Hi, I need you on the big toy for next year: a remote control humanoid robot for ages five and up, with a dart launcher. Two retail chains want it, 60,000 a year between them, and both reopen the price every spring. It has to leave us at 17 dollars, boxed. Buy things that more than one supplier makes, so we aren't cornered in those talks.

It should look as if it walks, go both ways and turn, at 0.15 m/s or better on a hard floor, and stay up on a 10 degree slope. Each arm swings through at least 80 degrees on command and stays where it stops without draining the battery. It carries five soft darts, 7 g in all, fires one per key press, and gets all five off within 5 seconds. No shot may carry more than 80 mJ. It talks, shows moods on its face, and obeys from across a living room. A charge lasts 3 hours of mixed play, and a 5 V USB supply refills it within 3 hours. The shelf takes 400 mm of height, and I want robot and remote under 1.2 kg with batteries. Children will pick it up by one arm and force the joints, and that must not break it. EN 71 and ASTM F963 apply. No battery may be reachable without a tool, and cover screws must stay with their covers.

We're a normal toy plant: assembly lines, pad printing, a spray booth, ultrasonic welding, our own tool room and a hall of moulding presses. Around us are firms for stampings, die castings, turned parts, springs, rubber, foam, textiles, circuit boards, small motors and printed cartons. Show me a layout before anyone cuts steel.

# The design

**What the play asks for**

I aim at 360 mm of height, about 900 g for the robot and 140 g for the remote. Three loads size the structure:

- An arm held level: 0.14 kg × 9.81 × 0.1 m, plus the darts, is about 0.15 N m at the shoulder.
- The robot lifted by one hand: 0.9 kg × 9.81 × 0.2 m = 1.8 N m at the shoulder.
- Climbing 10 degrees: 0.9 kg × 9.81 × sin 10° = 1.5 N, or 12 mN m at each foot's 30 mm wheels.

**1. Looking like a walker without balancing like one**

A true step puts all the weight on one foot. With the feet 109 mm apart, a foot's inner edge is 13 mm from the robot's middle, so the body would have to lean sideways at every step. That needs driven hips and ankles, at least four motors, and the price rules it out. Instead each foot has one motor and two tyred wheels. Driven faster in turn, the feet shuffle; at one speed they glide; opposed they turn the robot.

The hips and ankles are passive. A nylon link inside each 132 mm leg makes a parallelogram, which keeps sole and pelvis parallel. A rocker in the pelvis sends one leg back as the other goes forward. The link rod stops each leg at 10 degrees.

A roller 60 mm ahead of the body's middle and a heel skid 46 mm behind it give the standing length.

**2. Foot drive**

Three 4:1 spur stages give 64:1. At 8,000 rpm the wheels turn at 125 rpm, which is 0.196 m/s. The motor's rated 1.05 mN m × 64 × 0.6 efficiency gives 40 mN m, against the 12 needed.

**3. Arms that stay put, and survive being forced**

A spur train of about 600:1 needs four or five stages and may let the arm sink when the current stops. A 30:1 worm with spur stages of 4:1 and 5:1 gives 600:1 with three. Its lead angle is under 5 degrees, so friction holds the arm. Rated torque is 1.05 mN m × 600 × 0.32 = 0.20 N m, against 0.15. At 8,000 rpm, under a lighter load, the arm turns at 80 degrees a second.

Gears alone can't take the lift by one hand. At the last wheel's 12.5 mm radius, 1.8 N m is 144 N, and 144 / (5 × 0.5 × 0.35) = 165 MPa in a tooth, where acetal yields near 65. So a face clutch of 24 V teeth sits between the last wheel and the output shaft. Its spring presses with 34 N at the click, and 34 N × 8.3 mm × tan 37° = 0.21 N m before friction. With friction I expect 0.31 to 0.48 N m.

Past the click, two lugs on the shoulder armour meet the torso at 45 degrees each way. They take about 36 N each, some 7 MPa at the root.

**4. Five shots from one spring**

Five barrels with a spring and catch each mean five of everything. A drum of five tubes in the right forearm needs one striker. Ramps on the drum's back draw the striker 6 mm and drop it on a dart's tail.

The spring rate is 0.57 N/mm, so a shot releases ½ × 0.57 × (10.5² − 4.5²) = 26 mJ at most. Drawing it takes 6 N × 16 mm × 0.385 = 37 mN m before friction; four spur stages give 1.05 mN m × 320 × 0.45 = 150. At 120 degrees a second, five shots take 3 s. A switch worked by the striker counts the shots.

**5. Power and control**

Three hours at a mean 0.2 A is 600 mAh. A flat lithium-polymer cell of that size weighs 14 g; four AA cells would weigh nearly 100 g. At 0.3 A it refills in 2 hours, plus a taper at the end. It lies in a tray behind a hatch, under a foam pad that lets it swell.

The bridge drivers limit each motor's current, and the rise at a stop tells the controller that an arm has arrived. That saves encoders.

Infrared costs less than a radio pair. One receiver sits on the face board, behind the smoked polycarbonate visor, with the lamps that make the moods. From behind, it would hear the remote only by reflection, so a second one looks out of a window in the helmet's back; three leads join it to the face board. The remote has 22 keys and two AA cells.

**6. Leads across moving joints**

The launcher's motor, lamp and switch need six leads. They can't pass through the shoulder shaft, whose inner end holds the clutch cap's screw. A 3.2 mm cord loops from the waist to each forearm instead, with a ferrule inside each wall to take the pull. Each leg's lead plugs in at the hip, so a finished leg goes on as a unit.

**7. Where the 17 dollars decides**

- One 130-size motor serves all five drives.
- One gearbox design serves both shoulders, and one both feet.
- One compound gear is used seven times.
- Each half of the shoulder caps and insteps is used twice.
- Shafts run greased in moulded bores, with no ball bearings.
- Motors, AA cells, 2 mm pins and tapping screws all have several suppliers.

**Making**

- Shells: ABS, injection moulded in halves, mostly 1.6 mm walls. Legs part left and right, torso and head front and back, forearms top and bottom, so most bosses and holes lie along the draw or across the parting line; the pelvis back needs slides for the hip rod. Silver and light grey pieces are painted.
- Gear cases: PA6, which takes grease and lets steel shafts run in it. Gears, worms and clutch parts: acetal.
- Leg links and rocker: glass-filled nylon, for stiffness.
- Lenses, visor and muzzle collar: polycarbonate.
- Darts: PP stems with soft TPE cups moulded over them.
- Key mat: silicone, compression moulded with carbon pills laid in.
- Hip rod, link rod and axles: cold-formed steel wire, with rolled grooves or knurls where needed.
- Bought: motors, cell, speaker, second receiver, switches, sockets, 2 mm and 3 mm pins, clips, and 60 tapping screws of 2.6 mm. Springs and boards are made outside.

**Assembly and service**

1. Press pinions and worms on the motors; load, grease and close the five gearboxes.
2. Build each leg round its foot drive and link.
3. Close the upper arms. Close the right forearm round elbow, launcher and collar, the left round elbow, hand and ring; then close the shoulder armour, fit the caps and push in the gearboxes' shafts.
4. Lay board and arms in the torso front, add the cell tray, and close the back. Fit cell and hatch.
5. Glue the second receiver into the helmet's back, join its leads to the face board, and close the helmet round the neck. Close the pelvis round waist, rocker and link rod.
6. Push in the hip rod, plug in and slide on each leg, clip it, and screw on the thigh plate over the clip.
7. Build the remote and test every key.

The cell comes out through the hatch by two captive screws. The remote's door has two more, in brass inserts.

**Check against the brief**

- Height: met for the robot, 360 mm against 400. The carton isn't drawn yet and must fit in the other 40.
- Mass: 1,040 g estimated against 1,200; to be weighed.
- Both ways and turning: met, since each foot's motor reverses on its own. Whether the shuffle looks like a walk is to be tested.
- Speed: met by calculation, 0.196 m/s on the level when gliding. With one foot driven at a time, a shuffle would move the body at only about half that. So the controller keeps the slower foot rolling at 0.12 m/s instead of stopping it, which gives (0.196 + 0.12) / 2 = 0.158 m/s but slower or shorter steps. That is only 5% to spare at an assumed motor speed, and about 0.2 V less at the motor uses it up. So 0.15 m/s isn't shown for walking on a low cell: the slower foot must then roll faster, or the 64:1 come down, and the shuffle must be timed with the cell nearly empty.
- Slope: to be tested. With the mass some 180 mm up and the skid's 0.8 mm gap counted, the weight shifts 38 mm of the 46 behind.
- Arm swing: met, 90 degrees against 80. Holding: the worm needs no current; to be tested when worn and greased.
- Darts: met by calculation, five in 3 s of turning, which leaves 2 s for the stops between key presses. Energy: met, since the spring releases only 26 mJ against 80.
- Speech and moods: the speaker is in. The boards are drawn without most of their parts, so the voice chip and the face's lamps aren't in the model yet and have to be laid out; the content is still to come.
- Range: to be tested, from ahead, from the sides and from behind. The second receiver, with its window and leads, is the price of infrared.
- Run time: missed. It is 3 h at a mean 0.2 A, with nothing in reserve. Walking without a rest empties the cell in an estimated 1.2 h. The cell must be larger, and has still to be sized from the current measured in mixed play with both feet rolling; its charging current has to rise too, to stay within 3 h.
- Charging: to be tested with the larger cell; the 600 mAh one takes 2 h plus the taper against 3 h.
- Lifted or forced by an arm: to be tested. Forced at the feet or the drum: missed. The feet and launcher have no clutch; the current limit protects them from their own motors, not from a child's hands. Both axle gears and the drum's gear need a clutch that slips above the drive's torque and before the teeth yield; its setting, room and cost are still to be worked out. Neither these clutches nor the larger cell is in the model below yet, and it can't be released without them. The leg linkage keeps a little play. Legs forced against their 10 degree stops: not shown. The link rod meets the thigh only 15 mm from the hip, so it presses there with up to 132 / 15 = 8.8 times the push at the ankle; the slot's strength has to be worked out.
- Battery access: met; both battery covers need a screwdriver and keep their screws.
- EN 71 and ASTM F963: to be tested.
- Price: not costed. The choices under 7 serve it, but the 17 dollars stay open until parts, labour, tools and carton are added up, before steel is cut.
- Several suppliers: see 7 for motors, AA cells, pins and screws. Second sources for the lithium cell, speaker, receiver, switches and sockets have still to be named.

design.py (build123d, millimetres) builds the pieces and their assembly, and ends with product, the parts list, where each made piece names the folder of its shop programs. Part 1 of 4:

FILE: design.py
"""Elite Trooper: a remote-controlled toy robot with a dart launcher. It faces -y; its right side is -x."""

import math
from bisect import bisect
from functools import cache
from itertools import accumulate

from build123d import *


def both_sides(corners):
    """A symmetric outline from its half at positive y."""
    return [*corners, *((c[0], -c[1], *c[2:]) for c in corners[::-1] if c[1])]


def oblong(x0, x1, y0, y1, *radius):
    return [(x, y, *radius) for x, y in ((x0, y0), (x1, y0), (x1, y1), (x0, y1))]


# ---- Skeleton
SHOULDER_Z, HEAD_Z, HIP_Z, ANKLE_Z = 287, 326, 170, 38
LEG_Y, FOOT_X, THIGH_X = 15, 54.5, 47  # hip and ankle axes; where foot and shin, and thigh, part
ELBOW = (106, -13, 244)  # the back of the left forearm
SPLAY, DROOP, ARM_LEAN = 13, 28, 34  # forearm out and down; upper arm out
ARM_SWING, LEG_SWING = 45, 10  # each way; lifting counts negative
LINK_OFFSET = (-15, -4)  # the leg link's pins from hip and ankle, back and up

# ---- Mouldings
WALL, CASE_WALL, RIB, DRAFT, TAPER = 1.6, 1.4, 1.2, 1.5, 0.012  # TAPER: of bosses and ribs, a side
ROOT_R = WALL / 2  # inside corners between walls
GLUE, PLAY, RUN, PRESS, BORE_TAPER, ROD_CHAMFER = 0.08, 0.2, 0.15, 0.05, 0.0095, 0.3  # RUN: of a bore on its shaft
FIT, LEAD_IN, SEAT_L = 0.1, 1, 6  # FIT: of a bore that keeps gears in mesh or the body upright; SEAT_L: of a pin's parallel seat
PEG_D, PEG_L = 2.4, 1.4  # the pegs under the trim, and how far they enter their holes, less 1
PEG_FIT, PEG_ROOM = 0.15, 0.6  # of a hole that locates its peg, and of one that leaves it room for shrinkage

# ---- Tapping screws 2.6 and their bosses
# A third number in a screw's place: its well reaches so far past the parting, which keeps the post short enough to be cored to its floor
PILOT_L, RETAINER_D, RETAINER_T = 21.5, 5.2, 0.5  # the longest core pin; the washer that keeps a battery cover's screw captive
SCREW_D, HEAD_D, HEAD_H, PILOT_D, CLEAR_D = 2.6, 4.9, 2.16, 2.08, 2.8
POST_D, WELL_D, WELL_BOSS_D, SPIGOT, SEAT = 5.5, 5.4, 8, 1.5, 3.3  # SEAT: the head, from the parting

# ---- Gears, module 0.5, on 2 mm pins, and the 130 motor
MODULE, SHIFT, PINION, WHEEL, LAST_WHEEL, WORM_WHEEL = 0.5, 0.3, 10, 40, 50, 30
WHEEL_W, PINION_W, WORM_D, WORM_L, PIN_D, END_PLAY = 3, 4.7, 6, 9, 2, 0.3
ADDENDUM, DEDENDUM = {PINION: 0.95, WORM_WHEEL: 0.85, WHEEL: 1.1, LAST_WHEEL: 1.1}, 1.25  # spur teeth stay in contact to 0.28 over centres
WORM_STAGE = (MODULE * WORM_WHEEL + WORM_D) / 2
MOTOR_D, MOTOR_FLAT, MOTOR_L, MOTOR_SHAFT, MOTOR_TAIL = 20, 15, 25, 9.5, (10, 2)
TAG_X, TAG_L, TAG_SLOT = 7, 1.8, (17.4, 5)  # the motor's solder tags, and the window for them and their capacitor

# A shell's rows run along x of its plane; it parts in the plane, and is drawn along the normal.
FRONT_BACK = Plane((0, 0, 0), (0, 0, 1), (0, 1, 0))  # rows rise; across is x, high is y
ACROSS = Plane((0, 0, 0), (-1, 0, 0), (0, 1, 0))  # rows run to the right side; across is z, high is y
SIDEWAYS = Plane((0, 0, 0), (0, 0, 1), (-1, 0, 0))  # rows rise; across is y, high is -x
FORWARD = Plane((0, 0, 0), (0, -1, 0), (-1, 0, 0))  # rows run forward; across is z, high is -x
FLAT = Plane.XY
FRONT, BACK, OUTER, INNER, TOP, BOTTOM = -1, 1, 1, -1, 1, -1

# ---- Foot drive, 64:1, about the axle; x runs back, y up, z along the axle
AXLE_Y, TYRE_D, TYRE_STRETCH, RIM_D, RIM_W, AXLE_L = 22, 30, 0.3, 25, 8, 40
DRIVE_HALF, LUG = 11, 2 * SPIGOT  # half the case's width; its lugs lie in the middle
DRIVE_MID = -LUG / 2
DRIVE_CASE = [(23, -7, 6), (9, -12.4, 12), (-5, -12.4, 20), (-17, -10.4, 20), (-47, -10, 6), (-47, 14, 8), (-41, 24, 6), (-12, 30, 8), (0, 30, 6),
              (4, 14, 6), (23, 6, 6)]
DRIVE_SCREWS, DRIVE_TRAIN = [(16.5, 0), (-37, 17.5)], (170, 180, 180)  # the way from each shaft to the next
DRIVE_GEAR_Z, DRIVE_MOTOR_Z = (-5.8, 1.5, 5.5), -3.5  # axle gear, second and first compound
DRIVE_LUGS = [[(-45.9, 0.8), (-79, 0.8), (-82, -3, 2), (-89, -3, 3), (-89, 5, 3), (-80, 9, 6), (-45.9, 12)],
              [(22, -4.5), (32, -4.5, 3), (32, 3, 3), (22, 3)]]
ANKLE_D, ANKLE_L, LINK_PIN_D, LINK_W, LINK_T, LINK_HUB = 7, 7, 3, 7, 4, 8
ROLLER_Y, ROLLER_D, ROLLER_W, ROLLER_PIN_L = -60, 11, 8, 18  # so far forward that 1 mm of it shows under the toe
HEEL_SKID = [(-48, 4.3), (-47, 0.8, 0.8), (-44.8, 0.8, 0.8), (-43.6, 3.6)]  # it and the roller keep the robot up on a slope of 10 degrees

# ---- Foot, on the floor; rows (forward, sole, top, inner, outer, fullness)
FOOT = [(-58, 2, 41, -39, 39, (5, 2.4)), (-10, 2, 43, -41, 41, (5, 2.2)), (8, 2, 50, -41.5, 41.5, (5, 2)), (23, 2, 56, -41, 41, (5, 2)),
        (77, 2, 55, -39.5, 39.5, (4.5, 1.9))]
FOOT_SCREWS = [(63, 16), (-50, 14)]
INSTEP_WINDOW = [(-64, 27), (-46, 24, 6), (-38, 11, 6), (24, 12), (31, 24, 6), (44, 28, 8), (50, 43, 20), (56, 51, 10), (58, 64), (-64, 64)]
INSTEP_TOP = [(-64, 25), (-38, 27), (-34, 18, 12), (-15, 10.5, 20), (4, 18, 12), (9, 29, 8), (21, 36, 10), (31, 43, 8), (34.5, 52), (34.5, 64),
              (-64, 64)]
INSTEP_LAP = 3.5
TOE_RIDGES = [(9, 3, 28, 42), (20, 1.6, 24, 36)]  # from the seam, wide, and from what height to what
SOLE_WINDOW = (-39, -5, 21)

# ---- Shin, about the ankle; rows (up, front, back, inner, outer, fullness)
SHIN = [(-12, -30, 35, -26, 25, (2, 2.5)), (8, -39, 42, -31, 31, (1.8, 2.5)), (24, -38, 43, -31.5, 31.5, (1.7, 2.5)),
        (40, -36, 34, -28.5, 26, (1.7, 2.4)), (54, -39, 21, -25, 20, (1.9, 2.4)), (68, -43, 11, -23, 17, (2.1, 2.4))]
KNEE_COLLAR = [(58, -38.5, 11, -22, 16.5, 2), (61, -43, 13, -24.5, 18.5, 2.2), (66, -47, 13, -25.5, 19.5, 2.4), (72, -49.5, 12, -26, 20, 2.5),
               (77, -47.5, 10, -24.5, 18.5, 2.6)]
SHIN_HEM = [(-30, -60), (-1, -60), (-1, -42), (-3, -26), (-6, 0), (-7, 60), (-30, 60)]
ANKLE_DRUM = [(0, -2), (48, -2), (47.6, 11, 1), (44.5, 12), (41, 23, 10), (25, 31), (0, 31)]  # it turns inside the instep
ANKLE_BOSS = [(0, -1.5), (23, -1.5), (22.5, 30, 4), (15, 40.5, 1.5), (11.5, 40.5), (10.5, 37.5), (7.5, 37.5), (6.5, 39.5), (0, 40)]
KNEE, KNEE_PEG, KNEE_PEG_D = (72, -3), (68, -28), 6
KNEE_BOSS = [(0, -1.2), (15, -1.2), (14.6, 22, 2), (11, 29.5, 1), (8, 29.5), (7.2, 27.5), (0, 27.5)]
KNEE_BOSS_IN, KNEE_NOTCH = {OUTER: 5, INNER: 0}, {OUTER: 13, INNER: 21}
KNEE_RIB, KNEE_RIB_Y = (64, 72), -19  # from what height to what, and how far back
SHIN_PLATE, ANKLE_RIDGES = both_sides([(29, 0), (35, 8.5, 2), (60, 11.5), (60, 0)]), (-80, -20, 20, 80)  # the ridges' angles from upright
SHIN_SCREWS = [KNEE, (22, 31, 4)]

# ---- Thigh, about the hip
THIGH = [(-47, -47, 6, -19.5, 19, 4), (-38, -46.5, 8, -20, 19, 4), (-10, -36, 12, -20, 17.5, 4), (19, -24, 14, -18.5, 15, 4)]
THIGH_TONGUE = [(-70, -37, 3, -11, 16, 4), (-56, -38, 3.5, -11.5, 16.5, 4), (-38, -39, 4, -12, 17, 4)]
THIGH_SCREWS = [(-9, -27), (-26, 2)]
THIGH_PLATE, THIGH_PLATE_H = [(12, -12, 4), (12, 8, 4), (-18, 6, 4), (-26, -8, 4), (-22, -27, 4)], 23
PLATE_SCREW, PLATE_FACE = (-12, -3), 18.8  # the plate covers the hip's clip
HIP_ROD_D, HIP_GROOVE_D, CLIP_GROOVE, HIP_PAD, HIP_FACE, LINK_ROD_D, LINK_ROD_L = 4, 3.2, 0.65, 23.3, 18.2, 4, 120
ROCKER_Z, ROCKER_ARM, ROCKER_T, ROCKER_END, LEG_WIRE_Z = 7, 32, 4, 7, 9
LINK_EYE_D, LINK_SWAY, LEG_WIRE_D = 7.5, (-0.7, 1.15), 6  # the eye's room in the thigh, ahead and back; the hole passes the lead's plug

# ---- Pelvis, at hip height; rows (up, right, left, front, back, fullness)
CROTCH = [(-12, -19.5, 19.5, -20, 24, 3.5), (0, -21.5, 21.5, -24, 27, 3.5), (14, -22.5, 22.5, -27, 28, 3.5), (30, -23, 23, -28, 27, 3.5)]
BELT = [(22, -39, 39, -32, 30, 2.2), (33, -39, 39, -32, 30, 2.2), (37, -39, 39, -32, 30, 2.2), (41, -36.6, 36.6, -30.4, 29.4, 2.25),
        (45, -34, 34, -28.6, 28.6, 2.3)]
GIRDLE = [(3, -38, 38, -29, 29, 2.2), (22, -39, 39, -32, 30, 2.2), (30, -39, 39, -32, 30, 2.2), (40, -39, 39, -32, 30, 2.2)]
GIRDLE_EDGE = {FRONT: both_sides([(6, 0), (19, 14), (28.5, 16), (28.5, 31), (25, 35), (25, 46), (36.5, 46), (36.5, 10.8), (29, 8), (22.4, 0)]),
               BACK: both_sides([(22, 0), (28.5, 14), (28.5, 31), (25, 35), (25, 46), (36.5, 46), (36.5, 0)])}
CODPIECE = both_sides([(-16, 0), (-16, 11), (27, 17), (27, 0)])
BADGE, BADGE_Y = both_sides([(24, 0, 2), (29.5, 7, 8), (37, 10, 8), (43.5, 9, 2), (44.8, 0, 20)]), 36.5
PELVIS_SCREWS = [(ROCKER_Z, 0), (33, -17, 7), (33, 17, 7)]
GIRDLE_PEGS = {FRONT: [(32.5, -25), (32.5, 25)], BACK: [(32.5, -7), (32.5, 7)]}
HIP_SOCKET, HIP_SOCKET_Z, HIP_SOCKET_X, HIP_PLUG = (4.4, 5.6, 7), 17, 23.6, (3.2, 4.25, 4)  # high, wide, long; its mouth

# ---- Torso, about the shoulder axis
TORSO = [(-91, -31.5, 31.5, -26, 26, 2.3), (-73, -31.5, 31.5, -26, 26, 2.3), (-60, -39, 39, -27.5, 28, 2.2), (-46, -46, 46, -31, 33, 2.25),
         (-28, -48, 48, -36, 37, 2.4), (-10, -47, 47, -39, 38, 2.5), (25, -46, 46, -39, 38, 2.5)]
CHEST, CHEST_STEP = both_sides([(-71, 0), (-71, 8), (-66, 12.5), (-58, 16, 4), (-49, 34, 20), (-32, 44.5, 10), (-8, 43), (32, 41), (32, 0)]), 1
SHOULDER_DOME = [(0, 33), (19, 34), (30, 42, 9), (30.5, 49.6, 2), (0, 50.3)]
SHOULDER_BLADES = [(-49, -24, 27, -30, 33, 3.2), (-20, -30, 30, -30, 37, 3.4), (20, -30, 30, -30, 37, 3.4), (49, -24, 27, -30, 33, 3.2)]
NECK_WELL = [(15.5, 11), (18, 18), (21.5, 30), (22.5, 38.5), (45, 45)]  # (up, across) at the parting, and 48 before and behind it
NECK_WELL_ENDS = {FRONT: [(3, 5), (8, 16), (17, 29), (21, 39.5), (45, 46)], BACK: [(14.5, 11), (17, 18), (20.5, 30), (21.5, 39.5), (45, 46)]}
NECK, NECK_D, NECK_BORE = [(0, 8), (10, 8), (10, 33.5), (0, 33.8)], 20, 14
BIB = both_sides([(-48, 0), (-48, 6), (-36, 11), (-26, 13.5, 10), (-10, 11.5), (4, 27), (14, 35, 10), (23, 35.4), (23, 30.6), (19, 29, 10),
                  (9.5, 16, 15), (5.5, 0, 16)])
BIB_T, LENS_Z, LENS_D, LENS_Y, LENS_SEAT = 2, -21, 19, 43, 40
BIB_TIPS = [(19, 1), (14, -45), (40, -45), (40, 1)]  # from the side: where its arms reach down into the neck's well
BIB_PEGS = [(-35, 0), (4, -19), (4, 19)]
NAPE, NAPE_T, NAPE_FOOT = [(14, 38.6, 33.5), (37, 38, 32.9)], 1.5, 4  # the standing collar: (up, across, back); its foot lies in the neck's well
CORD_BOSS, CORD_AT, CORD_LEAN, CORD_D = [(0, -3), (5.5, -3), (5.2, 4, 2), (3.4, 6), (0, 6)], (-60, 38), 28, 3.2
TORSO_SCREWS = [(4, -8, 16), (4, 8, 16), (-50, -32), (-50, 32)]
BOARD_T, MAIN_BOARD = 1.6, (-27, 31, -44, 0)  # front, back, bottom, top
SWITCH_AT, SOCKET_AT, PORT, PORT_Y = (28.6, -13), (29.7, -28), oblong(-37, -5, -7, 11, 3), 33
PLUGS = {"chest": (-20, -5), "right arm": (-12, -5), "face": (0, -10), "left arm": (12, -5), "right foot": (-21.4, -39), "left foot": (-14.4, -39),
         "launcher": (-5.6, -39), "wrist": (3.2, -39), "cell": (12.6, -39), "speaker": (22, -39)}
PLUG_PITCH, FACE_LEADS = 2, ("red", "black", "white", "yellow", "green", "blue")  # from pin 1: plus, minus, receiver, data, clock, latch
RIGHT_PLUGS, LEAD_D, CELL_LEAD_D = ("right arm", "right foot", "launcher"), 0.9, 1.3  # AWG 28 and 22
HATCH = both_sides([(-71, 0), (-71, 23, 2), (-64.5, 32.2, 5), (-59.5, 32.2, 5), (-53, 25), (-46.2, 23, 2), (-46.2, 0)])
HATCH_SCREWS = [(-62, -27.2), (-62, 27.2)]
SPEAKER_SIZE, SPEAKER_Y = (35, 20, 5), 22.5
CELL, CELL_Z, CELL_Y, CELL_LEAD_X = (42, 8, 20.5), -58.6, 10.7, 17  # size 802040 with its protection board
CELL_ROOM, TRAY_H, TRAY_RIBS, TRAY_KEY, TRAY_ROOT_R = 0.3, 6, (-14, 14), 5, 0.5
CELL_PAD, PAD_CORNER, PAD_SQUEEZE = (40, 19, 3), 2, 0.8  # the foam takes 0.8 more as the cell swells

# ---- Head, about its middle
HELMET = [(-22, -25, 25, -32.5, 25, 2.2), (-9, -27, 27, -36, 28, 2.2), (-4, -27.5, 27.5, -37.5, 29, 2.2), (32, -28, 28, -38.5, 29, 2.2)]
JAW = [(-22.3, -21, 21, -40, 20, 1.55), (-17, -23, 23, -41, 20, 1.55), (-11.5, -25, 25, -41.5, 20, 1.55)]
MOUTH, MOUTH_DEPTH = both_sides([(-15.2, 0), (-15.2, 5.5, 0.6), (-12.6, 6.5, 0.6), (-12.6, 0)]), 0.7
VISOR = both_sides([(-11, 0), (-11, 19), (-8, 34), (42, 34), (42, 0)])
VISOR_BAND, VISOR_T = both_sides([(-14, 0), (-14, 13), (10, 16), (44, 14.5), (44, 0)]), 1.4
VISOR_CHEEK = [(-14, 1), (-14, -29), (-8, -29), (0, -25), (3.7, -21), (4, 1)]  # from the side: its step faces forward
EAR_Z, EAR_PAD, EAR_D, EAR_SPIGOT, EAR_LENS_D = -2.5, 28.5, 26, 10, 18
HEAD_SCREWS, FACE_SCREWS, FACE_Y = [(-12, 0, 12), (22, 0, 5)], [(-3.5, -14.5), (-3.5, 14.5)], 22
FACE_WINDOW = {23: both_sides([(-7.2, 0), (-7.2, 9.8, 2), (1.2, 10.2, 2), (1.2, 14.5, 1.5), (9, 13.5, 8), (17.2, 7, 4), (17.2, 0)]),  # behind the visor,
               43: both_sides([(-7.7, 0), (-7.7, 10.3, 2), (0.8, 10.7, 2), (0.8, 27, 1.5), (13, 26, 8), (18.4, 17, 4), (18.4, 0)])}  # so far forward
VISOR_PEGS = [(22.5, -9), (22.5, 9), (-5.2, -20.2), (-5.2, 20.2)]  # the first locates the visor
FACE_BOARD = both_sides([(-7.3, 0), (-7.3, 18.5, 2), (9, 18.5, 4), (17, 12, 3), (17, 0)])
FACE_BOARD_OUTLINE, FACE_PLUG = [(across, up, *r) for up, across, *r in FACE_BOARD if across], (0, 13.3)
REAR_EYE, REAR_EYE_AT = (7, 5, 3, 2), (3, 26.6)  # the second receiver: high, wide, deep, and its lens's radius; how far up and back its face lies

# ---- Shoulder gearbox, 600:1, about its output; z runs outward
GEARBOX_X, GEARBOX_TILT, GEARBOX_DEPTH, LID_DEPTH, LOW_PEG = 25, 15, 9, 14, 27
CLUTCH_POD = [(-14.9, -6.2, 14), (-14.9, 6.2, 14), (-6.2, 14.9, 14), (5, 14.9, 14)]
GEAR_POD = [*CLUTCH_POD, (20.4, 7.9, 12), (26.8, 1, 12), (26.8, -8, 12), (21.6, -26.6, 5), (14.3, -31.4, 3), (-2.2, -31.4)]
LID_POD = [*CLUTCH_POD, (14.5, 8, 14), (21, -4, 5), (12.5, -21, 4), (-6.2, -15.6, 14)]
MOTOR_POD = [(-29.8, -36.9, 4), (2.5, -36.9, 2), (2.5, -1.5), (-22, -1.5, 5), (-29.8, -14, 4)]
GEARBOX_SCREWS, GEARBOX_TRAIN, WORM_MOTOR_X = [(17.3, -23.4), (-18.5, -7.8)], (-15, -120), -1.2  # the worm wheel's pinion clears the clutch gear by 0.8
WORM_WHEEL_Z, SECOND_Z, SECOND_W, CLUTCH_Z, CLUTCH_W = -1.5, 2.2, 6.3, 6.5, 5.1
DOGS, DOG_H, DOG_R, DOG_FLANK = 24, 0.6, (6.8, 9.8), 37  # DOG_FLANK: from the clutch's face, at the middle radius
SPINDLE_D, SPINDLE_END, JOURNAL_D, SQUARE, HUB_END = 5, -3, 10, 7, 34.5
FLANGE_R, FLANGE_T, CLUTCH_CAP_D, CAP_WEB, SPRING_SEAT, SPRING_RECESS = 10, 2.2, 9, 1.2, -1, 0.5
CLUTCH_SPRING = dict(wire=1, outer=8.5, active_coils=3, free_length=11.7, fitted_length=CLUTCH_Z + SPRING_RECESS - SPRING_SEAT)

# ---- Shoulder armour and upper arm; profiles (radius, along the shoulder axis)
ARMOUR = [(0, 50.6), (33, 51.4, 3), (40, 66, 30), (37, 87, 30), (23, 102, 18), (0, 103)]
ARMOUR_FACE, ARMOUR_SLANT = (87, -13), 26  # where the arm leaves it
ARMOUR_NECK = [(0, 46), (11, 46.7), (11, 47.9), (8, 48.1), (8, 52), (0, 52)]
CAP, CAP_T = [(64, 50), (63, 25, 30), (65, 6, 11), (86, 6, 11), (95, 27, 20), (95, 50)], 2.2
UPPER_ARM = [(16, 15.5), (22, 16.7), (29, 18.4), (37, 19.8), (46, 20.6)]  # up from the bend, and radius
BEND_R, FOREARM_ROOT_R, FOREARM_ROOT, OCTAGON_R, ROOT_PIN = 22, 14.5, 3.5, 10, 38
ARMOUR_SCREW, ROOT_OVER, CAP_PEGS = (60, 22, 7), 15, [(72, 13), (84, 20)]
ELBOW_FLANGE_R, ELBOW_GUSSETS, GUSSET_END = 12, (-7, 0, 7), 13.5
STOP_R, STOP_W = (22, 27.5), 7  # two lugs on the armour, in windows of the torso, end the swing
STOP_LEAN = 4  # of a window's inner edge, along which the mould's halves shut

# ---- Forearms, from the elbow; rows (forward, right, left, under, over, fullness)
LAUNCHER_ARM = [(-5, -22, 22, -25, 19, 2), (6, -27.5, 27.5, -30, 23, 2), (22, -32, 32, -34, 28, 2), (48, -33, 33, -34, 30, 2.1),
                (72, -31, 31, -31, 29.5, 2.1), (87, -28.5, 28.5, -28, 27.6, 2.05), (104, -26.2, 26.2, -26.2, 26.2, 2)]
HAND_ARM = [(-8, -21, 21, -25, 18, 2), (3, -26.5, 26.5, -30.5, 21.5, 2), (18, -31, 31, -34, 27, 2.1), (42, -32, 32, -35, 30, 2.1),
            (60, -30.5, 30.5, -32, 29.5, 2.1), (72, -28.5, 28.5, -29, 28.5, 2)]
ARM_BOSS, ARM_BOSS_X = [(0, 20), (13, 20), (12.6, 36, 1.5), (10, 37.6), (9.4, 38.7), (0, 39)], 43
PLATE_END, CUFF, CUFF_H = 85, (-0.5, 2.5), 0.8
LAUNCHER_PLATE = both_sides([(7, 0), (7, 20), (20, 27), (70, 27), (PLATE_END + 1, 22, 4), (PLATE_END, 0)])
HAND_PLATE = both_sides([(6, 0), (6, 8), (30, 11), (38, 0)])
ARM_SCREWS = [(9.5, -19), (9.5, 19)]
LAUNCHER_ARM_SCREWS, HAND_ARM_SCREWS = [*ARM_SCREWS, (76, -23), (76, 23)], [*ARM_SCREWS, (63, 0, 7)]
TRIM = [(12, 10, 7, 28.8), (29, 11, 7.5, 32.4), (30, 13.5, 8.5, 32.6), (46, 14.5, 8.5, 34.2),  # forward, foot, top, high
        (55, 14.5, 6, 34), (85, 12, 5, 31.6), (99, 7, 3, 28.4)]
TRIM_EDGE = both_sides([(11, 0), (11, 9), (29, 9.4), (30, 11.2), (46, 11.2), (55, 9.2), (70, 8), (86, 8.2), (100, 4.5), (100, 0)])
TRIM_PEGS = [(22, 0), (45, 0)]
TRIM_WINDOW, LAMP_X = both_sides([(57, 0), (57, 3), (60, 4.6), (80, 4), (87, 2.4), (87, 0)]), 72

# ---- Launcher, 320:1, about the drum; z runs forward
LAUNCHER_X, LAUNCHER_R, LAUNCHER_DEPTH = 52, 27.4, 12
LAUNCHER_TRAIN, LAUNCHER_GEAR_Z, LAUNCHER_SCREWS = (344, 229.4, 180.2, 131), (3.9, 0.1, -4.6, -8.2), [(17.2, 12), (-17.2, 12)]
TUBES, TUBE_R, TUBE_D, TUBE_BORE, TUBE_ANGLE = 5, 10.7, 8, 4.2, 84
THROAT_D, THROAT_L = 3.7, 1  # at each tube's breech; a dart's tail snaps through it
DRUM_Z, DRUM_R, DRUM_END, RAMP_W, STROKE, DRUM_SHAFT, DRUM_FLATS = 40, 17.5, 76, 2.5, 6, 5.8, 4.5
DRUM_GEAR_W, SLEEVE_D, SLEEVE_END = 4, 8.6, 34  # the lid's sleeve carries the drum's shaft
STRIKER_D, STRIKER_Z, FINGER_W, FINGER_H, SOCKET_L = 6, (21, 33), 2.4, 5.5, 4
PARK, COCKED = 30, 2.35  # the drum rests so many degrees after a shot, with all tubes clear of the striker, which is then drawn back so far
STRIKER_ANGLE = TUBE_ANGLE + PARK
SHOT_SWITCH, SHOT_SWITCH_R, PLUNGER_D, PLUNGER_TRAVEL, PLUNGER_PRESSED = (5.8, 4, 8), 18.3, 1.6, 2, 1  # the cocked striker presses it
STRIKER_SPRING = dict(wire=0.45, outer=4, active_coils=16, free_length=24, fitted_length=round(19.5 - COCKED, 2))
DART_TAIL, DART_DRIVEN = 3.5, 3.1  # a loaded dart's tail stands this far out behind the drum, and the striker drives it so far
DART_D, DART_BEAD, DART_FLATS, DART_SLOT, DART_FLARE, DART_COLLAR_D = 3.6, 4.1, 2.4, (1, 11), 4.6, 7
DART_SHANK, DART_STUB, DART_TIP, DART_CUP_D = 54, 7, 16, 11.6
DARTS_AT, DART_PITCH = (175, -55), 14  # five darts lie behind the remote
COLLAR = [(24.4, 101), (24.4, 102.3), (23.65, 102.4), (23.55, 108, 20), (22.9, 112.4), (22.3, 112.5), (21.8, 116.5, 3), (18.5, 116.5), (18.5, 115),
          (20.3, 115), (22.2, 108, 18), (22.3, 101)]
MUZZLE_RING = [(18.42, 113.8), (18.42, 116.5), (19.6, 116.5), (19.4, 119, 1), (15.9, 119, 1), (15.7, 116.5), (16.9, 116.4), (17, 113.8)]

# ---- Left hand, in its forearm's frame
WRIST_RING = [(29, 72.2), (31.7, 74, 3), (31.7, 81, 3), (28.5, 83.3, 3), (25, 83.3), (24.5, 86, 1), (20.2, 86), (20.5, 68), (21.7, 68), (22, 81.6),
              (27.7, 81.3), (27.9, 72.2)]
HAND = [(56, -19.7, 19.7, -19.7, 19.7, 2), (86, -19.8, 19.8, -19.8, 19.8, 2), (92, -19, 19, -17, 22, 2.8), (104, -18.5, 18.5, -12, 23.5, 3.5),
        (118, -17, 17, -7, 23, 4)]
FINGER = [(108, -2), (108, 22), (116, 24.5), (127, 21), (131, 10), (131.8, -12), (126.5, -12), (121.5, -2)]
FINGERS, FINGER_W_EACH, KNUCKLES = 4, 9, [(115, 25.8), (125, 23)]
THUMB = [(90, -12), (92, -22, 2), (107, -26.5, 3), (119.5, -26, 2), (120.5, -18.6, 2), (108, -18), (104, -12)]
THUMB_H, THUMB_JOINT, THUMB_KNUCKLE, FINGER_JOINTS, GROOVE = 16, 106, (93, -15.5), [(120, 22.3)], (0.8, 0.5)  # GROOVE: wide and deep
HAND_BACK_PLATE = both_sides([(88, 0), (88, 10, 1), (104, 14, 2), (108.5, 12.5, 1), (108.5, 0)])
HAND_SCREWS, WRIST_LAMP_X = [(101, 0)], 78

# ---- Remote: x across, y up its face, z out of it
REMOTE_AT, REMOTE_TURN, REMOTE_LEAN, REMOTE_FRONT, REMOTE_GRIP, REMOTE_BACK = (148, -143), -37.5, 5, 9, 11.5, 19
REMOTE = [(0, 36, 60), (20.5, 34), (22.5, 23, 4), (51, 7, 80), (75.7, -0.6, 2), (87.8, 11.5, 3), (84.5, 37, 60), (67, 68, 35), (67.3, 92.5, 2),
          (58, 101.5, 20), (48, 105, 3), (34, 99), (18, 103.5, 90), (0, 104.3, 200)]
GRIP = [(22, 34), (23.7, 24, 4), (51.4, 8.2, 80), (75.4, 0.8, 2), (86.5, 11.9, 3), (83.3, 36.7, 60), (65.8, 67.7, 35), (66.1, 92, 2),
        (57.3, 100.4, 20), (48, 103.7, 3), (34, 97.5, 20), (23, 86, 25), (19.5, 60, 60)]
PAD_AT, PAD_KEYS = (43.7, 78), (5.6, 8.3, 17)  # the middle key's radius; the four round it
KEYS = [[(1.3, 84), (17.5, 84), (20, 96), (1.3, 96)], [(1.3, 71.7), (16.4, 71.7), (17.3, 81), (1.3, 81)],
        [(1.3, 57.5), (15.3, 57.5), (16, 68.7), (1.3, 68.7)],
        [(1.3, 43), (17.5, 43), (16.5, 50.5), (1.3, 51.5)], [(27, 42.5), (39.8, 42.5), (34.4, 54.5), (27, 51.5)],
        [(27.6, 33), (46, 29.5), (40.3, 39.3), (27, 39.3)]]
KEY_BOARD = [(0, 40.5), (24.5, 40.5, 1), (25.5, 30.5, 2), (49, 26.5, 2), (48, 56, 2), (62.5, 67, 3), (62.5, 90, 3), (52, 98, 3), (34, 94.8, 3),
             (24, 98.4, 3), (0, 99)]
KEY_MAT = [(0, 39.5), (23.8, 39.5, 1), (24.5, 29.5, 2), (50, 25, 2), (49, 55.5, 2), (63.7, 66.4, 3), (63.7, 90.6, 3), (52, 99.3, 3), (41, 98.4, 10),
           (34, 95, 3), (24, 98.6, 3), (0, 99.5)]
KEY_WEB, PILL_D, PILL_T, KEY_TRAVEL = (1, 0.55), 4, 0.5, 0.5  # the web round a key, wide and thick, gives at about 3 N
KEY_BOARD_Z, MAT_T, RED_LAMP, EMITTER_Y = 4.3, 1.4, (-25, 95), 101.3
REMOTE_SCREWS = [(x * side, y) for x, y in ((68, 22), (58, 50)) for side in (-1, 1)]
KEY_BOARD_WIRES, WIRE_PITCH = {"cells": (21, 70), "emitter": (0, 96)}, 3.6  # each plus pad is the one at the higher x or y
BOARD_PEGS, BOARD_POSTS = [(-30, 58), (30, 58)], [(x * side, y) for x, y in ((43.7, 78), (34, 41), (10, 47), (10, 93)) for side in (-1, 1)]
AA_D, AA_L, BAY, BAY_Y, BAY_FLOOR = 14.3, 50.3, (56, 30), 70, 1.5  # for two AA cells
BARB = 0.15  # how far a contact's tab bites into each side of its slot
DOOR, DOOR_T, DOOR_SCREWS, DOOR_CUP, DOOR_SEAT = (80, 34), 1.6, [(-34, BAY_Y), (34, BAY_Y)], 7, 2.4
DOOR_NOTCH = (6, 0.6)  # in both long sides of the door's rebate, for a fingernail and the door's gate
DOOR_SCREW, INSERT_D, INSERT_L = (2.5, 8, 5, 2.1), 3.5, 4  # M2.5 into a brass insert: thread, length, head across and high
INSERT_HOLE = 3.2  # the insert is pressed in hot, and the plastic flows into its knurl


# ---- Lofted bodies
def half_section(x, y0, y1, top, n0, n1, crest, slope, sunk, side, tilt=0):
    """Half an outline at x, from y0 to y1 and top high at crest; n: 2 an ellipse, 6 nearly square. It leans in by slope."""
    middle, fine, leans = y0 + (y1 - y0) * crest, [], []
    for rim, n, steps in ((y1, n1, range(80)), (y0, n0, range(80, -1, -1))):
        lean = math.copysign(min(slope * top, 0.5 * abs(rim - middle)), rim - middle)
        leans.append(lean)
        for k in steps:
            rise, run = math.sin(k * math.pi / 160) ** (2 / n), math.sin((80 - k) * math.pi / 160) ** (2 / n)
            fine.append((middle + (rim - middle - lean * rise) * run, side * ((top + sunk) * rise - sunk)))
    along = [0, *accumulate(math.dist(a, b) for a, b in zip(fine, fine[1:]))]
    points = []
    for k in range(15):
        i = min(bisect(along, s := along[-1] * k / 14), len(fine) - 1)
        share = (s - along[i - 1]) / (along[i] - along[i - 1])
        y, z = (a + (b - a) * share for a, b in zip(fine[i - 1], fine[i]))
        points.append(Vector(x + tilt * side * z, y, z))
    ways = [Vector(way * tilt * top, -way * lean, way * side * top).normalized() * (along[-1] / 14) for way, lean in zip((1, -1), leans)]
    return Wire([Edge.make_spline(points, ways, parameters=list(range(15)), scale=False), Edge.make_line(points[-1], points[0])])


def rounded(row, depth, power):
    """Rows that close an end over depth: a dome at power 1."""
    x, y0, y1, top, *rest = row
    middle, half = (y0 + y1) / 2, (y1 - y0) / 2
    return [(x + depth * (1 - math.sqrt(1 - f * f)), middle - half * f**power, middle + half * f**power, top * f, *rest)
            for f in (0.07, 0.13, 0.2, 0.3, 0.4, 0.5, 0.6, 0.7, 0.8, 0.87, 0.93, 0.97, 0.99, 1)]


def even(rows, count=24):
    """Rows at even steps, on curves that pass through the given ones and never overshoot them."""
    steps = [math.hypot(b[0] - a[0], max(abs(v - u) for u, v in zip(a[1:4], b[1:4]))) for a, b in zip(rows, rows[1:])]
    rates = [[(v - u) / h for u, v in zip(a, b)] for a, b, h in zip(rows, rows[1:], steps)]
    slopes = [rates[0], *([2 * p * q / (p + q) if p * q > 0 else 0 for p, q in zip(a, b)] for a, b in zip(rates, rates[1:])), rates[-1]]
    out = []
    for i in range(count):
        s, k = i * sum(steps) / (count - 1), 0
        while k < len(steps) - 1 and s > steps[k]:
            s, k = s - steps[k], k + 1
        t, h = s / steps[k], steps[k]
        out.append([(1 + 2 * t) * (1 - t) ** 2 * a + t * (1 - t) ** 2 * h * p + t * t * (3 - 2 * t) * b + t * t * (t - 1) * h * q
                    for a, b, p, q in zip(rows[k], rows[k + 1], slopes[k], slopes[k + 1])])
    return out


def open_end(wall):
    """How far a surface stops short of an open end: the room inside runs out through it."""
    return -0.4 if wall > 1 else 0.4 * abs(wall)


def body(rows, at, side, wall=0, start=None, end=None, crest=0.5, sunk=0.3):
    """One side of a smooth solid through rows (x, y0, y1, z0, z1, n), wall inside its skin. It reaches a little past the parting.
    start, end: (depth, power) rounds that end; None leaves it open, with draft."""
    rows = [(x, y0, y1, z1 if side > 0 else -z0, *(n if isinstance(n, tuple) else (n, n)), crest) for x, y0, y1, z0, z1, n in rows]
    near = lambda k: (rows[max(k - 1, 0)], rows[min(k + 1, len(rows) - 1)])
    grow = lambda k, i: math.hypot(1, (near(k)[1][i] - near(k)[0][i]) / (near(k)[1][0] - near(k)[0][0]))
    rows = [(r[0], r[1] + wall * grow(k, 1), r[2] - wall * grow(k, 2), r[3] - wall * grow(k, 3), *r[4:]) for k, r in enumerate(rows)]
    for way, how in ((1, start), (-1, end)):
        first, *rest = rows[::way]
        first = (first[0] + way * (wall if how else open_end(wall)), *first[1:])
        rows = ((rounded(first, way * (how[0] - wall), how[1]) if how else [first]) + rest)[::way]
    rows = even(rows, 24 if start or end else 14)
    slopes = [math.tan(math.radians(DRAFT)) * min(max(grow(k, 1), grow(k, 2)), 4) for k in range(len(rows))]
    shares = [k / (len(rows) - 1) for k in range(len(rows))]
    tilts = [TAPER * ((not start) * (1 - share) - (not end) * share) for share in shares]
    return Solid.make_loft([at * half_section(*r, slope, sunk + abs(wall) / 4, side, tilt) for r, slope, tilt in zip(rows, slopes, tilts)])


# ---- Plain solids
def on_circle(radius, angle, origin=(0, 0)):
    return (origin[0] + radius * math.cos(math.radians(angle)), origin[1] + radius * math.sin(math.radians(angle)))


def inset(corners, by, axis=False):
    """The outline moved inward; with axis, an edge on x = 0 stays."""
    ring = [Vector(c[0], c[1]) for c in corners]
    turn = math.copysign(1, sum(a.cross(b).Z for a, b in zip(ring, ring[1:] + ring[:1])))
    out = []
    for k, (a, b, c) in enumerate(zip(ring[-1:] + ring, ring, ring[1:] + ring[:1])):
        u, v = (b - a).normalized(), (c - b).normalized()
        du, dv = (0 if axis and not (p.X or q.X) else by * turn for p, q in ((a, b), (b, c)))
        sine = u.cross(v).Z
        p = b + ((v * du - u * dv) / sine if abs(sine) > 1e-6 else Vector(-u.Y, u.X) * du)
        out.append((round(p.X, 12), round(p.Y, 12), *(max(r - math.copysign(1, sine * turn) * by, 0.3) for r in corners[k][2:])))
    return out


def outline(corners, at, high=0):
    """A closed wire through corners (x, y), or (x, y, radius) where one is rounded."""
    ring, runs = [Vector(c[0], c[1], high) for c in corners], []
    for corner, a, b, c in zip(corners, ring[-1:] + ring, ring, ring[1:] + ring[:1]):
        u, v = (a - b).normalized(), (c - b).normalized()
        half, r = math.radians(u.get_angle(v)) / 2, corner[2] if len(corner) > 2 else 0
        reach = min(r / math.tan(half), 0.49 * (a - b).length, 0.49 * (c - b).length)
        runs.append([b + u * reach, b + (u + v).normalized() * reach * (1 - math.sin(half)) / math.cos(half), b + v * reach] if r else [b])
    edges = []
    for run, after in zip(runs, runs[1:] + runs[:1]):
        edges += [Edge.make_three_point_arc(*run)] if len(run) > 1 else []
        edges.append(Edge.make_line(run[-1], after[0]))
    return at * Wire(edges)


def prism(corners, at, z0, z1):
    return Solid.extrude(Face(outline(corners, at, z0)), at.z_dir * (z1 - z0))


def block(x0, x1, y0, y1, z0, z1, at=FLAT):
    return prism(oblong(x0, x1, y0, y1), at, z0, z1)


def tapered(corners, at, levels):
    """A solid through the outline at each level (height, inset); its flat sides are true planes."""
    loft = Solid.make_loft([outline(inset(corners, by), at, high) for high, by in levels], ruled=True)
    return Solid(Shell([Face(face.outer_wire()) if face.geom_type == GeomType.BSPLINE and face.is_planar else face for face in loft.faces()]))


def drawn(corners, at, side, low=-1, high=60, way=1):
    """An outline carried along the draw with draft: it narrows, or with way -1 widens."""
    return tapered(corners, at, [(side * low, 0), (side * high, way * TAPER * (high - low))])


def bore(at, side, spot, d, floor, mouth=-2):
    """A cored hole, d across at its floor."""
    return stud(at, side, spot, d, floor, mouth, BORE_TAPER)


def funnel(at, side, spot, d, face, lead=LEAD_IN):
    """The lead-in at the mouth of a bore."""
    return about(at, side, spot, [(0, face - lead - 0.3), (d / 2 - 0.3, face - lead - 0.3), (d / 2 + lead + 0.3, face + 0.3), (0, face + 0.3)])


def pod(corners, at, side, depth, wall=0, edge=0):
    """A drafted tub from the parting, wall inside its skin; edge bevels its bottom."""
    levels = [(-0.3 - abs(wall) / 4, wall), (depth - wall - edge * (1 - wall / 4), wall + depth * TAPER),
              (depth - wall, wall + depth * TAPER + edge * (1 - wall / 4))]
    return tapered(corners, at, [(side * high, by) for high, by in levels[: 2 + bool(edge)]])


def turned(profile, origin=(0, 0, 0), axis=(0, 0, 1), seam=None):
    """A solid of revolution from corners (radius, height)."""
    seam = Vector(seam) if seam else Plane(origin, z_dir=axis).x_dir
    return Solid.revolve(Face(outline(profile, Plane(origin, seam, seam.cross(Vector(axis))))), 360, Axis(origin, axis))


def half_turned(profile, way, side, face, up=0, lean=TAPER):
    """A solid of revolution about a cross axis, for a half shell: it leans about its flat face, which so has draft."""
    return turned(profile, (0, -side * lean * face, up), (way, side * lean, 0), (way * lean, -side, 0))


def about(at, side, spot, profile):
    """A profile turned about the draw; heights count from the spot, which may lie off the parting."""
    return turned(profile, at.from_local_coords((*spot, 0)[:3]), at.z_dir * side, at.x_dir + at.y_dir * 0.6)


def stud(at, side, spot, d, z0, z1, taper=0):
    """A round boss or bore along the draw, d across at z0, that grows by taper towards z1."""
    return about(at, side, spot, [(0, z0), (d / 2, z0), (d / 2 + taper * abs(z1 - z0), z1), (0, z1)])


def rib(at, side, x0, x1, y0, y1, low=-1, high=50):
    """A drafted rib along the draw, x0 to x1 by y0 to y1 at its free edge low."""
    return tapered(oblong(x0, x1, y0, y1), at, [(side * low, 0), (side * high, -0.8 * TAPER * (high - low))])


def polygon_bar(sides, radius, at, z0, z1):
    return prism([on_circle(radius, 360 * k / sides) for k in range(sides)], at, z0, z1)


def joined(first, *others):
    for other in others:
        first = first.fuse(other)
    return first


def less(first, *others):
    for other in others:
        first = first.cut(other)
    return first


# ---- Half shells and their screws
def above(at, side, height=0):
    return block(-200, 200, -200, 200, side * height, side * 200, at)


def meeting(screw, well_side):
    """Where a screw's well meets its post."""
    return (*screw[:2], -well_side * sum(screw[2:]))


def well(at, side, spot, grow=0, seat=SEAT):
    """The hole that a screw's head goes down."""
    return stud(at, side, meeting(spot, side), WELL_D + 2 * grow, seat - grow, 70, TAPER)


def pilot(at, side, spot, face, grow=0):
    """The pilot hole of a cover's screw, from the outside of a shell."""
    return stud(at, side, spot, PILOT_D + 2 * grow, face + 1, face - 7.5 - grow, -BORE_TAPER)


def pinned(at, side, screw, screw_side, wall_at):
    """The hole, in a wall so far from the parting, by which the boss of another shell's screw pins this one."""
    over = sum(screw[2:])
    d, run = (WELL_BOSS_D, over + wall_at * side * screw_side) if side == screw_side or over > wall_at else (POST_D, wall_at - over)
    return stud(at, side, screw[:2], d + 2 * TAPER * run + 0.3, wall_at + 6, -1, BORE_TAPER)


def depth(solid, at, side, spot):
    """How far a solid reaches from a spot along the draw."""
    line = Axis(at.from_local_coords((*spot, 0)[:3]), at.z_dir * side)
    return max((point - line.position).dot(line.direction) for point, _ in solid.find_intersection_points(line))


def half_shell(skin, at, side, wells=(), posts=(), inside=(), outside=(), openings=(), wall=WALL, clamps=False):
    """skin(side, 0) hollowed by skin(side, wall), with the ribs inside it, the plates outside it, its openings, wells for screw heads,
    and posts for their threads. A post's spigot enters the well opposite; with clamps, both stand back and squeeze a lug instead."""
    room, start, mouth = skin(side, wall), lambda spot: SPIGOT if clamps else 0 if spot[2] else -2, SPIGOT if clamps else -SPIGOT
    well_ends, post_ends = [meeting(screw, side) for screw in wells], [meeting(screw, -side) for screw in posts]
    bosses = [stud(at, side, spot, d, start(spot), 60, TAPER) for spots, d in ((well_ends, WELL_BOSS_D), (post_ends, POST_D)) for spot in spots]
    proud = [stud(at, side, spot, WELL_BOSS_D, 0, abs(spot[2]), TAPER) for spot in well_ends if spot[2]]
    holes = [well(at, side, screw).fuse(stud(at, side, spot, CLEAR_D, -1, SEAT + 1)) for screw, spot in zip(wells, well_ends)]
    if not clamps:
        proud += [stud(at, side, spot, POST_D - 0.1, 0.5, mouth) for spot in post_ends]
        holes = [hole.fuse(stud(at, side, spot, POST_D + 0.1, -1, SPIGOT)) for hole, spot in zip(holes, well_ends)]
    holes += [stud(at, side, spot, PILOT_D, mouth - 0.5, min(depth(room, at, side, spot) - 0.5, mouth + PILOT_L), -BORE_TAPER) for spot in post_ends]
    shell = (skin(side, 0).fuse(*outside) & above(at, side)).cut(room.cut(*inside, *bosses))
    return shell.fuse(*proud).cut(*holes, *openings)


def plating(skin, at, side, corners, thick, under=0):
    """A plate that lies on a skin, inside an outline."""
    return (skin(side, -under - thick) & drawn(corners, at, side, 0)).cut(skin(side, -under - GLUE))


def pegs(skin, at, side, spots, under=0):
    """The pegs that locate a plate on a skin, and take its load off the glue; they end inside the plate."""
    ends = [depth(skin(side, -under), at, side, spot) for spot in spots]
    return [stud(at, side, spot, PEG_D, end - PEG_L - 1, end + 4, TAPER) & skin(side, -under - 0.7) for spot, end in zip(spots, ends)]


def peg_holes(skin, at, side, spots, room=PEG_FIT, long=5.5):
    faces = [depth(skin, at, side, spot) for spot in spots]
    return [stud(at, side, spot, PEG_D + room, face + 3, face - long, BORE_TAPER) for spot, face in zip(spots, faces)]


def mirrored(piece):
    with BuildPart() as part:
        add(piece)
        mirror(about=Plane.YZ, mode=Mode.REPLACE)
    return part.part


# ---- Bought parts
def make_screw(length=8):
    with BuildPart() as part:
        add(turned([(0, -length), (0.25, -length), (SCREW_D / 2, 0.8 * SCREW_D - length), (SCREW_D / 2, 0), (HEAD_D / 2, 0), (HEAD_D / 2, 1.25),
                    (1.65, HEAD_H), (0, HEAD_H)]))
        with Locations((0, 0, HEAD_H)):
            Box(2.6, 0.6, 2, mode=Mode.SUBTRACT)
            Box(0.6, 2.6, 2, mode=Mode.SUBTRACT)
    return part.part


def make_door_screw():
    d, length, head, high = DOOR_SCREW
    with BuildPart() as part:
        add(turned([(0, -length), (d / 2 - 0.3, -length), (d / 2, 0.3 - length), (d / 2, 0), (head / 2, 0), (head / 2, 0.94), (1.45, high), (0, high)]))
        with Locations((0, 0, high)):
            Box(2.6, 0.6, 2, mode=Mode.SUBTRACT)
            Box(0.6, 2.6, 2, mode=Mode.SUBTRACT)
    return part.part


def make_insert():
    with BuildPart() as part:
        Cylinder(INSERT_D / 2, INSERT_L, align=(Align.CENTER, Align.CENTER, Align.MAX))
        Hole(DOOR_SCREW[0] / 2)
    return part.part


def make_pin(d, length):
    with BuildPart() as part:
        Cylinder(d / 2, length, align=(Align.CENTER, Align.CENTER, Align.MIN))
        chamfer(part.edges().filter_by(GeomType.CIRCLE), d / 10)
    return part.part

def make_motor():
    with BuildPart() as part:
        with BuildSketch():
            Circle(MOTOR_D / 2)
            Rectangle(MOTOR_D, MOTOR_FLAT, mode=Mode.INTERSECT)
        extrude(amount=-MOTOR_L)
        add(stud(FLAT, TOP, (0, 0), 6, 0, 1.6))
        add(stud(FLAT, BOTTOM, (0, 0), MOTOR_TAIL[0], MOTOR_L, MOTOR_L + MOTOR_TAIL[1]))
        add([block(x - 0.15, x + 0.15, -0.75, 0.75, -MOTOR_L - TAG_L, -MOTOR_L) for x in (-TAG_X, TAG_X)])
        add(stud(FLAT, TOP, (0, 0), PIN_D + 0.06, -MOTOR_L, 2), mode=Mode.SUBTRACT)
    return part.part


def make_motor_shaft():
    with BuildPart() as part:
        add(stud(FLAT, TOP, (0, 0), PIN_D, 0.05 - MOTOR_L, MOTOR_SHAFT))
    return part.part


def make_clip():
    with BuildPart() as part:  # DIN 6799, for a groove of 3.2
        with BuildSketch():
            Circle(3.5)
            Circle(HIP_GROOVE_D / 2, mode=Mode.SUBTRACT)
            Polygon((0, -1.35), (4, -1.45), (4, 1.45), (0, 1.35), align=None, mode=Mode.SUBTRACT)
        extrude(amount=0.6)
    return part.part


# ---- Gears
def teeth(count, shift, thinned=0.05):
    """The outline of an involute gear, with a tooth on +x. Inside the base circle a tooth keeps its thickness."""
    angle, pitch = math.radians(20), MODULE * count / 2
    base, tip, root = pitch * math.cos(angle), pitch + MODULE * (ADDENDUM[count] + shift), pitch - MODULE * (DEDENDUM - shift)
    involute = lambda a: math.tan(a) - a
    at_pitch = (math.pi / 2 + 2 * shift * math.tan(angle) - thinned / MODULE) / count
    half = lambda r: math.degrees((at_pitch + involute(angle) - involute(math.acos(min(base / r, 1)))) * max(base / r, 1))
    low, edges = max(base, root), []
    for k in range(count):
        at = lambda r, way, tooth=k: on_circle(r, 360 * tooth / count + way * half(r))
        flanks = [[at(r, way) for r in (low, (low + tip) / 2, tip)] for way in (-1, 1)]
        edges += [Edge.make_three_point_arc(*flanks[0]), Edge.make_line(flanks[0][2], flanks[1][2]), Edge.make_three_point_arc(*flanks[1][::-1])]
        floor = [at(low, 1), *([at(root, 1), at(root, -1, k + 1)] if root < low else []), at(low, -1, k + 1)]
        edges += [Edge.make_line(a, b) for a, b in zip(floor, floor[1:])]
    return Face(Wire(edges))


def meshed(angle, count, other, way):
    """The angle of a gear of other teeth that lies that way from one of count teeth at angle."""
    return way + 180 + 180 / other - (angle - way) * count / other


def train(wheel, ways):
    """Each shaft's place and angle, from the last wheel back along ways."""
    shafts = [((0, 0), 0)]
    for way in ways:
        spot, angle = shafts[-1]
        shafts.append((on_circle(MODULE * (wheel + PINION) / 2, way, spot), meshed(angle, wheel, PINION, way)))
        wheel = WHEEL
    return shafts


def make_pinion():
    with BuildPart() as part:
        extrude(teeth(PINION, SHIFT), PINION_W)
        Hole((PIN_D - PRESS) / 2)
    return part.part


def make_compound_gear(count=WHEEL, shift=-SHIFT, pinion_w=PINION_W):
    with BuildPart() as part:
        extrude(teeth(count, shift), WHEEL_W)
        with BuildSketch():
            Circle(MODULE * count / 2 - 2.2)
            Circle(2.4, mode=Mode.SUBTRACT)
        extrude(amount=WHEEL_W / 2, mode=Mode.SUBTRACT)
        extrude(Pos(0, 0, WHEEL_W) * teeth(PINION, SHIFT), pinion_w)
        Hole((PIN_D + FIT) / 2)
    return part.part


def make_worm_wheel():
    return make_compound_gear(WORM_WHEEL, 0)


def make_shoulder_gear():
    return make_compound_gear(pinion_w=SECOND_W)


def make_axle_gear():
    with BuildPart() as part:
        extrude(teeth(WHEEL, -SHIFT), WHEEL_W)
        with BuildSketch():
            Circle(MODULE * WHEEL / 2 - 2.2)
            Circle(2.8, mode=Mode.SUBTRACT)
        extrude(amount=WHEEL_W / 2, mode=Mode.SUBTRACT)
        Hole((PIN_D - PRESS) / 2)
    return part.part


def make_worm():
    lead, flank, pitch = math.pi * MODULE, math.tan(math.radians(20)), WORM_D / 2
    width = lambda r: lead / 4 + 0.025 + (r - pitch) * flank
    groove = Face(Wire.make_polygon([(r, 0, way * width(r))
                                     for r, way in ((pitch - 0.6, -1), (pitch + 0.7, -1), (pitch + 0.7, 1), (pitch - 0.6, 1))]))
    turn = Solid.sweep(groove, Wire([Edge.make_helix(lead, lead, pitch)]), is_frenet=True)
    with BuildPart() as part:
        Cylinder(pitch + 0.45, WORM_L, rotation=(0, 0, 50))
        for k in range(-4, 4):
            add(Pos(0, 0, k * lead) * turn, mode=Mode.SUBTRACT)
        Hole((PIN_D - PRESS) / 2)
    return part.part


def pin_boss(side, spot, gear_face, d=3.6):
    """The boss in a gear case that reaches a gear's face."""
    return stud(FLAT, side, spot, d, side * gear_face + END_PLAY, 16, TAPER)


def pin_seat(side, spot, floor, d=PIN_D + 0.04):
    """A bore that is parallel from its floor, and so holds a pin upright."""
    return about(FLAT, side, spot, [(0, floor), (d / 2, floor), (d / 2, floor - SEAT_L), (d / 2 + 12 * BORE_TAPER, floor - SEAT_L - 12), (0, floor - SEAT_L - 12)])


def motor_outline(spot, angle, grow):
    """A motor's seat from behind, its long way at angle."""
    corners = inset(both_sides([(10.4, 0.01, 8), (9.7, 3.9, 8), (6.9, 7.5, 1), (-6.9, 7.5, 1), (-9.7, 3.9, 8), (-10.4, 0.01, 8)])[1:6] + [(-9.7, -3.9,
            8), (-6.9, -7.5, 1), (6.9, -7.5, 1), (9.7, -3.9, 8), (10.4, 0, 8)], -grow)
    return [(*on_circle(math.hypot(x, y), math.degrees(math.atan2(y, x)) + angle, spot), r) for x, y, r in corners]


def motor_cup(spot, angle, face, wall):
    return tapered(motor_outline(spot, angle, CASE_WALL + 0.1), FLAT, [(-3 + wall / 4, wall - 0.3), (face - MOTOR_L - CASE_WALL + wall, wall)])


def motor_ribs(spot, angle, face):
    """Four crush ribs with parallel crests hold the can on its axis from end to end."""
    at, low = Plane((*spot, 0), (*on_circle(1, angle), 0), (0, 0, 1)), face - MOTOR_L - 0.5
    ring = lambda r, back, high, crest: Wire.make_polygon([(r, -crest / 2, high), (back, -0.8 - crest, high), (back, 0.8 + crest, high),
                                                           (r, crest / 2, high)])
    one = lambda r: Solid.make_loft([ring(r, r + 1.7, low, 0.7), ring(r, r + 1.45, face - 1, 0.25), ring(r + 0.4, r + 1.44, face, 0.24)], ruled=True)
    return [at * one((MOTOR_FLAT if k % 2 else MOTOR_D) / 2 + 0.01).rotate(Axis.Z, 90 * k) for k in range(4)]


def tag_window(spot, angle, face):
    """The opening in a cup's floor for the motor's rear boss, tags, capacitor and leads."""
    at, (long, wide) = Plane((*spot, face - MOTOR_L), (*on_circle(1, angle), 0), (0, 0, 1)), TAG_SLOT
    return stud(at, BOTTOM, (0, 0), MOTOR_TAIL[0] + 0.1, -1, 4).fuse(prism(oblong(-long / 2, long / 2, -wide / 2, wide / 2, 1), at, -4, 1))


# ---- Foot drive
DRIVE_SHAFTS = train(WHEEL, DRIVE_TRAIN)
DRIVE_MOTOR = DRIVE_SHAFTS[-1][0]
DRIVE_ANKLE = (LEG_Y - AXLE_Y, ANKLE_Z - TYRE_D / 2)
DRIVE_LINK = (DRIVE_ANKLE[0] + LINK_OFFSET[0], DRIVE_ANKLE[1] + LINK_OFFSET[1])


@cache
def drive_skin(side, wall):
    depth = DRIVE_HALF + side * DRIVE_MID
    case = pod(DRIVE_CASE, FLAT, side, depth, wall).fuse(stud(FLAT, side, DRIVE_ANKLE, ANKLE_D - 2 * wall, depth + ANKLE_L - wall, 4, TAPER))
    return case if side == TOP else case.fuse(motor_cup(DRIVE_MOTOR, 90, DRIVE_MOTOR_Z, wall))


def drive_half(side, faces, extra=(), **screws):
    axle, second, first, _ = (spot for spot, _ in DRIVE_SHAFTS)
    bosses = [pin_boss(side, spot, face)
              for spot, face in zip((axle, second, first), faces)] + [pin_boss(side, DRIVE_LINK, DRIVE_MID + side * LINK_HUB / 2, 6)]
    bores = [pin_seat(side, spot, 9.1 + side * DRIVE_MID, d + 0.04) for spot, d in ((second, PIN_D), (first, PIN_D), (DRIVE_LINK, LINK_PIN_D))]
    link_slot = block(DRIVE_LINK[0] - 9, DRIVE_LINK[0] + 9, DRIVE_LINK[1] + 4.5, 35, DRIVE_MID - LINK_T / 2 - 0.6, DRIVE_MID + LINK_T / 2 + 0.6)
    return half_shell(drive_skin, FLAT, side, inside=[*bosses, *extra], openings=[*bores, pin_seat(side, axle, 13, PIN_D + FIT), link_slot],
                      wall=CASE_WALL, **screws)


def make_drive_case():
    gear, second, first = DRIVE_GEAR_Z
    with BuildPart() as part:
        add(drive_half(BOTTOM, (gear, second - WHEEL_W - PINION_W, first - WHEEL_W - PINION_W), motor_ribs(DRIVE_MOTOR, 90, DRIVE_MOTOR_Z),
                       posts=DRIVE_SCREWS))
        add([prism(lug, FLAT, -LUG, 0) for lug in DRIVE_LUGS])
        with Locations([(-forward - AXLE_Y, up - TYRE_D / 2) for forward, up in FOOT_SCREWS]):
            Hole(CLEAR_D / 2)
        add(tag_window(DRIVE_MOTOR, 90, DRIVE_MOTOR_Z), mode=Mode.SUBTRACT)
    return part.part


def make_drive_lid():
    gear, second, first = DRIVE_GEAR_Z
    x, y = DRIVE_MOTOR
    finger = rib(FLAT, TOP, x - 6.4, x - 5, y - 4, y + 4, DRIVE_MOTOR_Z + 0.05, 8.6)  # holds the motor in its cup
    with BuildPart() as part:
        add(drive_half(TOP, (gear + WHEEL_W, second, first), wells=DRIVE_SCREWS))
        add(finger)
        add(pin_boss(TOP, (0, 0), gear + WHEEL_W) & block(-5, 5, -5, 5, -5, 0.5))
        add(pin_seat(TOP, (0, 0), 13, PIN_D + FIT), mode=Mode.SUBTRACT)
    return part.part


AXLE_KNURLS = [(z, z + length)
               for z, length in ((-DRIVE_HALF - RIM_W, RIM_W - 1), (DRIVE_GEAR_Z[0] - DRIVE_MID, WHEEL_W), (DRIVE_HALF + 1, RIM_W - 1))]


def make_axle():
    """Knurled under its gear and both wheels"""
    with BuildPart() as part:
        Cylinder(PIN_D / 2, AXLE_L)
        chamfer(part.edges().filter_by(GeomType.CIRCLE), ROD_CHAMFER)
    return part.part


def make_wheel():
    r, hole = RIM_D / 2, (PIN_D - PRESS) / 2
    with BuildPart() as part:
        add(turned([(hole, 0), (r + 1, 0), (r + 1, 1), (r, 1), (r - 0.07, RIM_W), (r - 1.3, RIM_W), (r - 1.45, 1.4, ROOT_R), (2.7, 1.4, ROOT_R),
                    (2.5, RIM_W), (1.2, RIM_W), (hole, RIM_W - 0.4)]))
    return part.part


def make_tyre():
    with BuildPart() as part:
        add(turned([(RIM_D / 2 - TYRE_STRETCH, 0), (TYRE_D / 2, 0, 0.8), (TYRE_D / 2, RIM_W - 1, 0.8), (RIM_D / 2 - TYRE_STRETCH, RIM_W - 1)]))
    return part.part


def make_roller():
    r, h = ROLLER_D / 2, ROLLER_W / 2
    with BuildPart() as part:
        add(turned([(1.06, 0), (r, 0), (r - 0.03, 1.5), (r - 1, h), (r - 2.1, h), (r - 2.2, 1), (2.2, 1), (2.1, h), (1.06, h)]))
        mirror(about=Plane.XY)
    return part.part


def make_leg_link():
    """It props the body, whose weight stands ahead of the hips."""
    length = HIP_Z - ANKLE_Z
    with BuildPart() as part:
        with BuildSketch():
            SlotCenterPoint((0, length / 2), (0, 0), LINK_W)
        extrude(amount=LINK_T / 2, both=True, taper=1)
        for y, d in ((0, LINK_PIN_D), (length, LINK_ROD_D)):
            with Locations((0, y)):
                add([stud(FLAT, side, (0, 0), LINK_EYE_D if y else d + 3, 0, LINK_HUB / 2, -TAPER) for side in (TOP, BOTTOM)])
                Hole((d + FIT) / 2)
        add([funnel(FLAT, side, (0, length), LINK_ROD_D + FIT, LINK_HUB / 2) for side in (TOP, BOTTOM)], mode=Mode.SUBTRACT)
    return part.part


# ---- Foot
@cache
def foot_skin(side, wall):
    return body(FOOT, FORWARD, side, wall, (26, 0.35), (52, 0.45), crest=0.2)
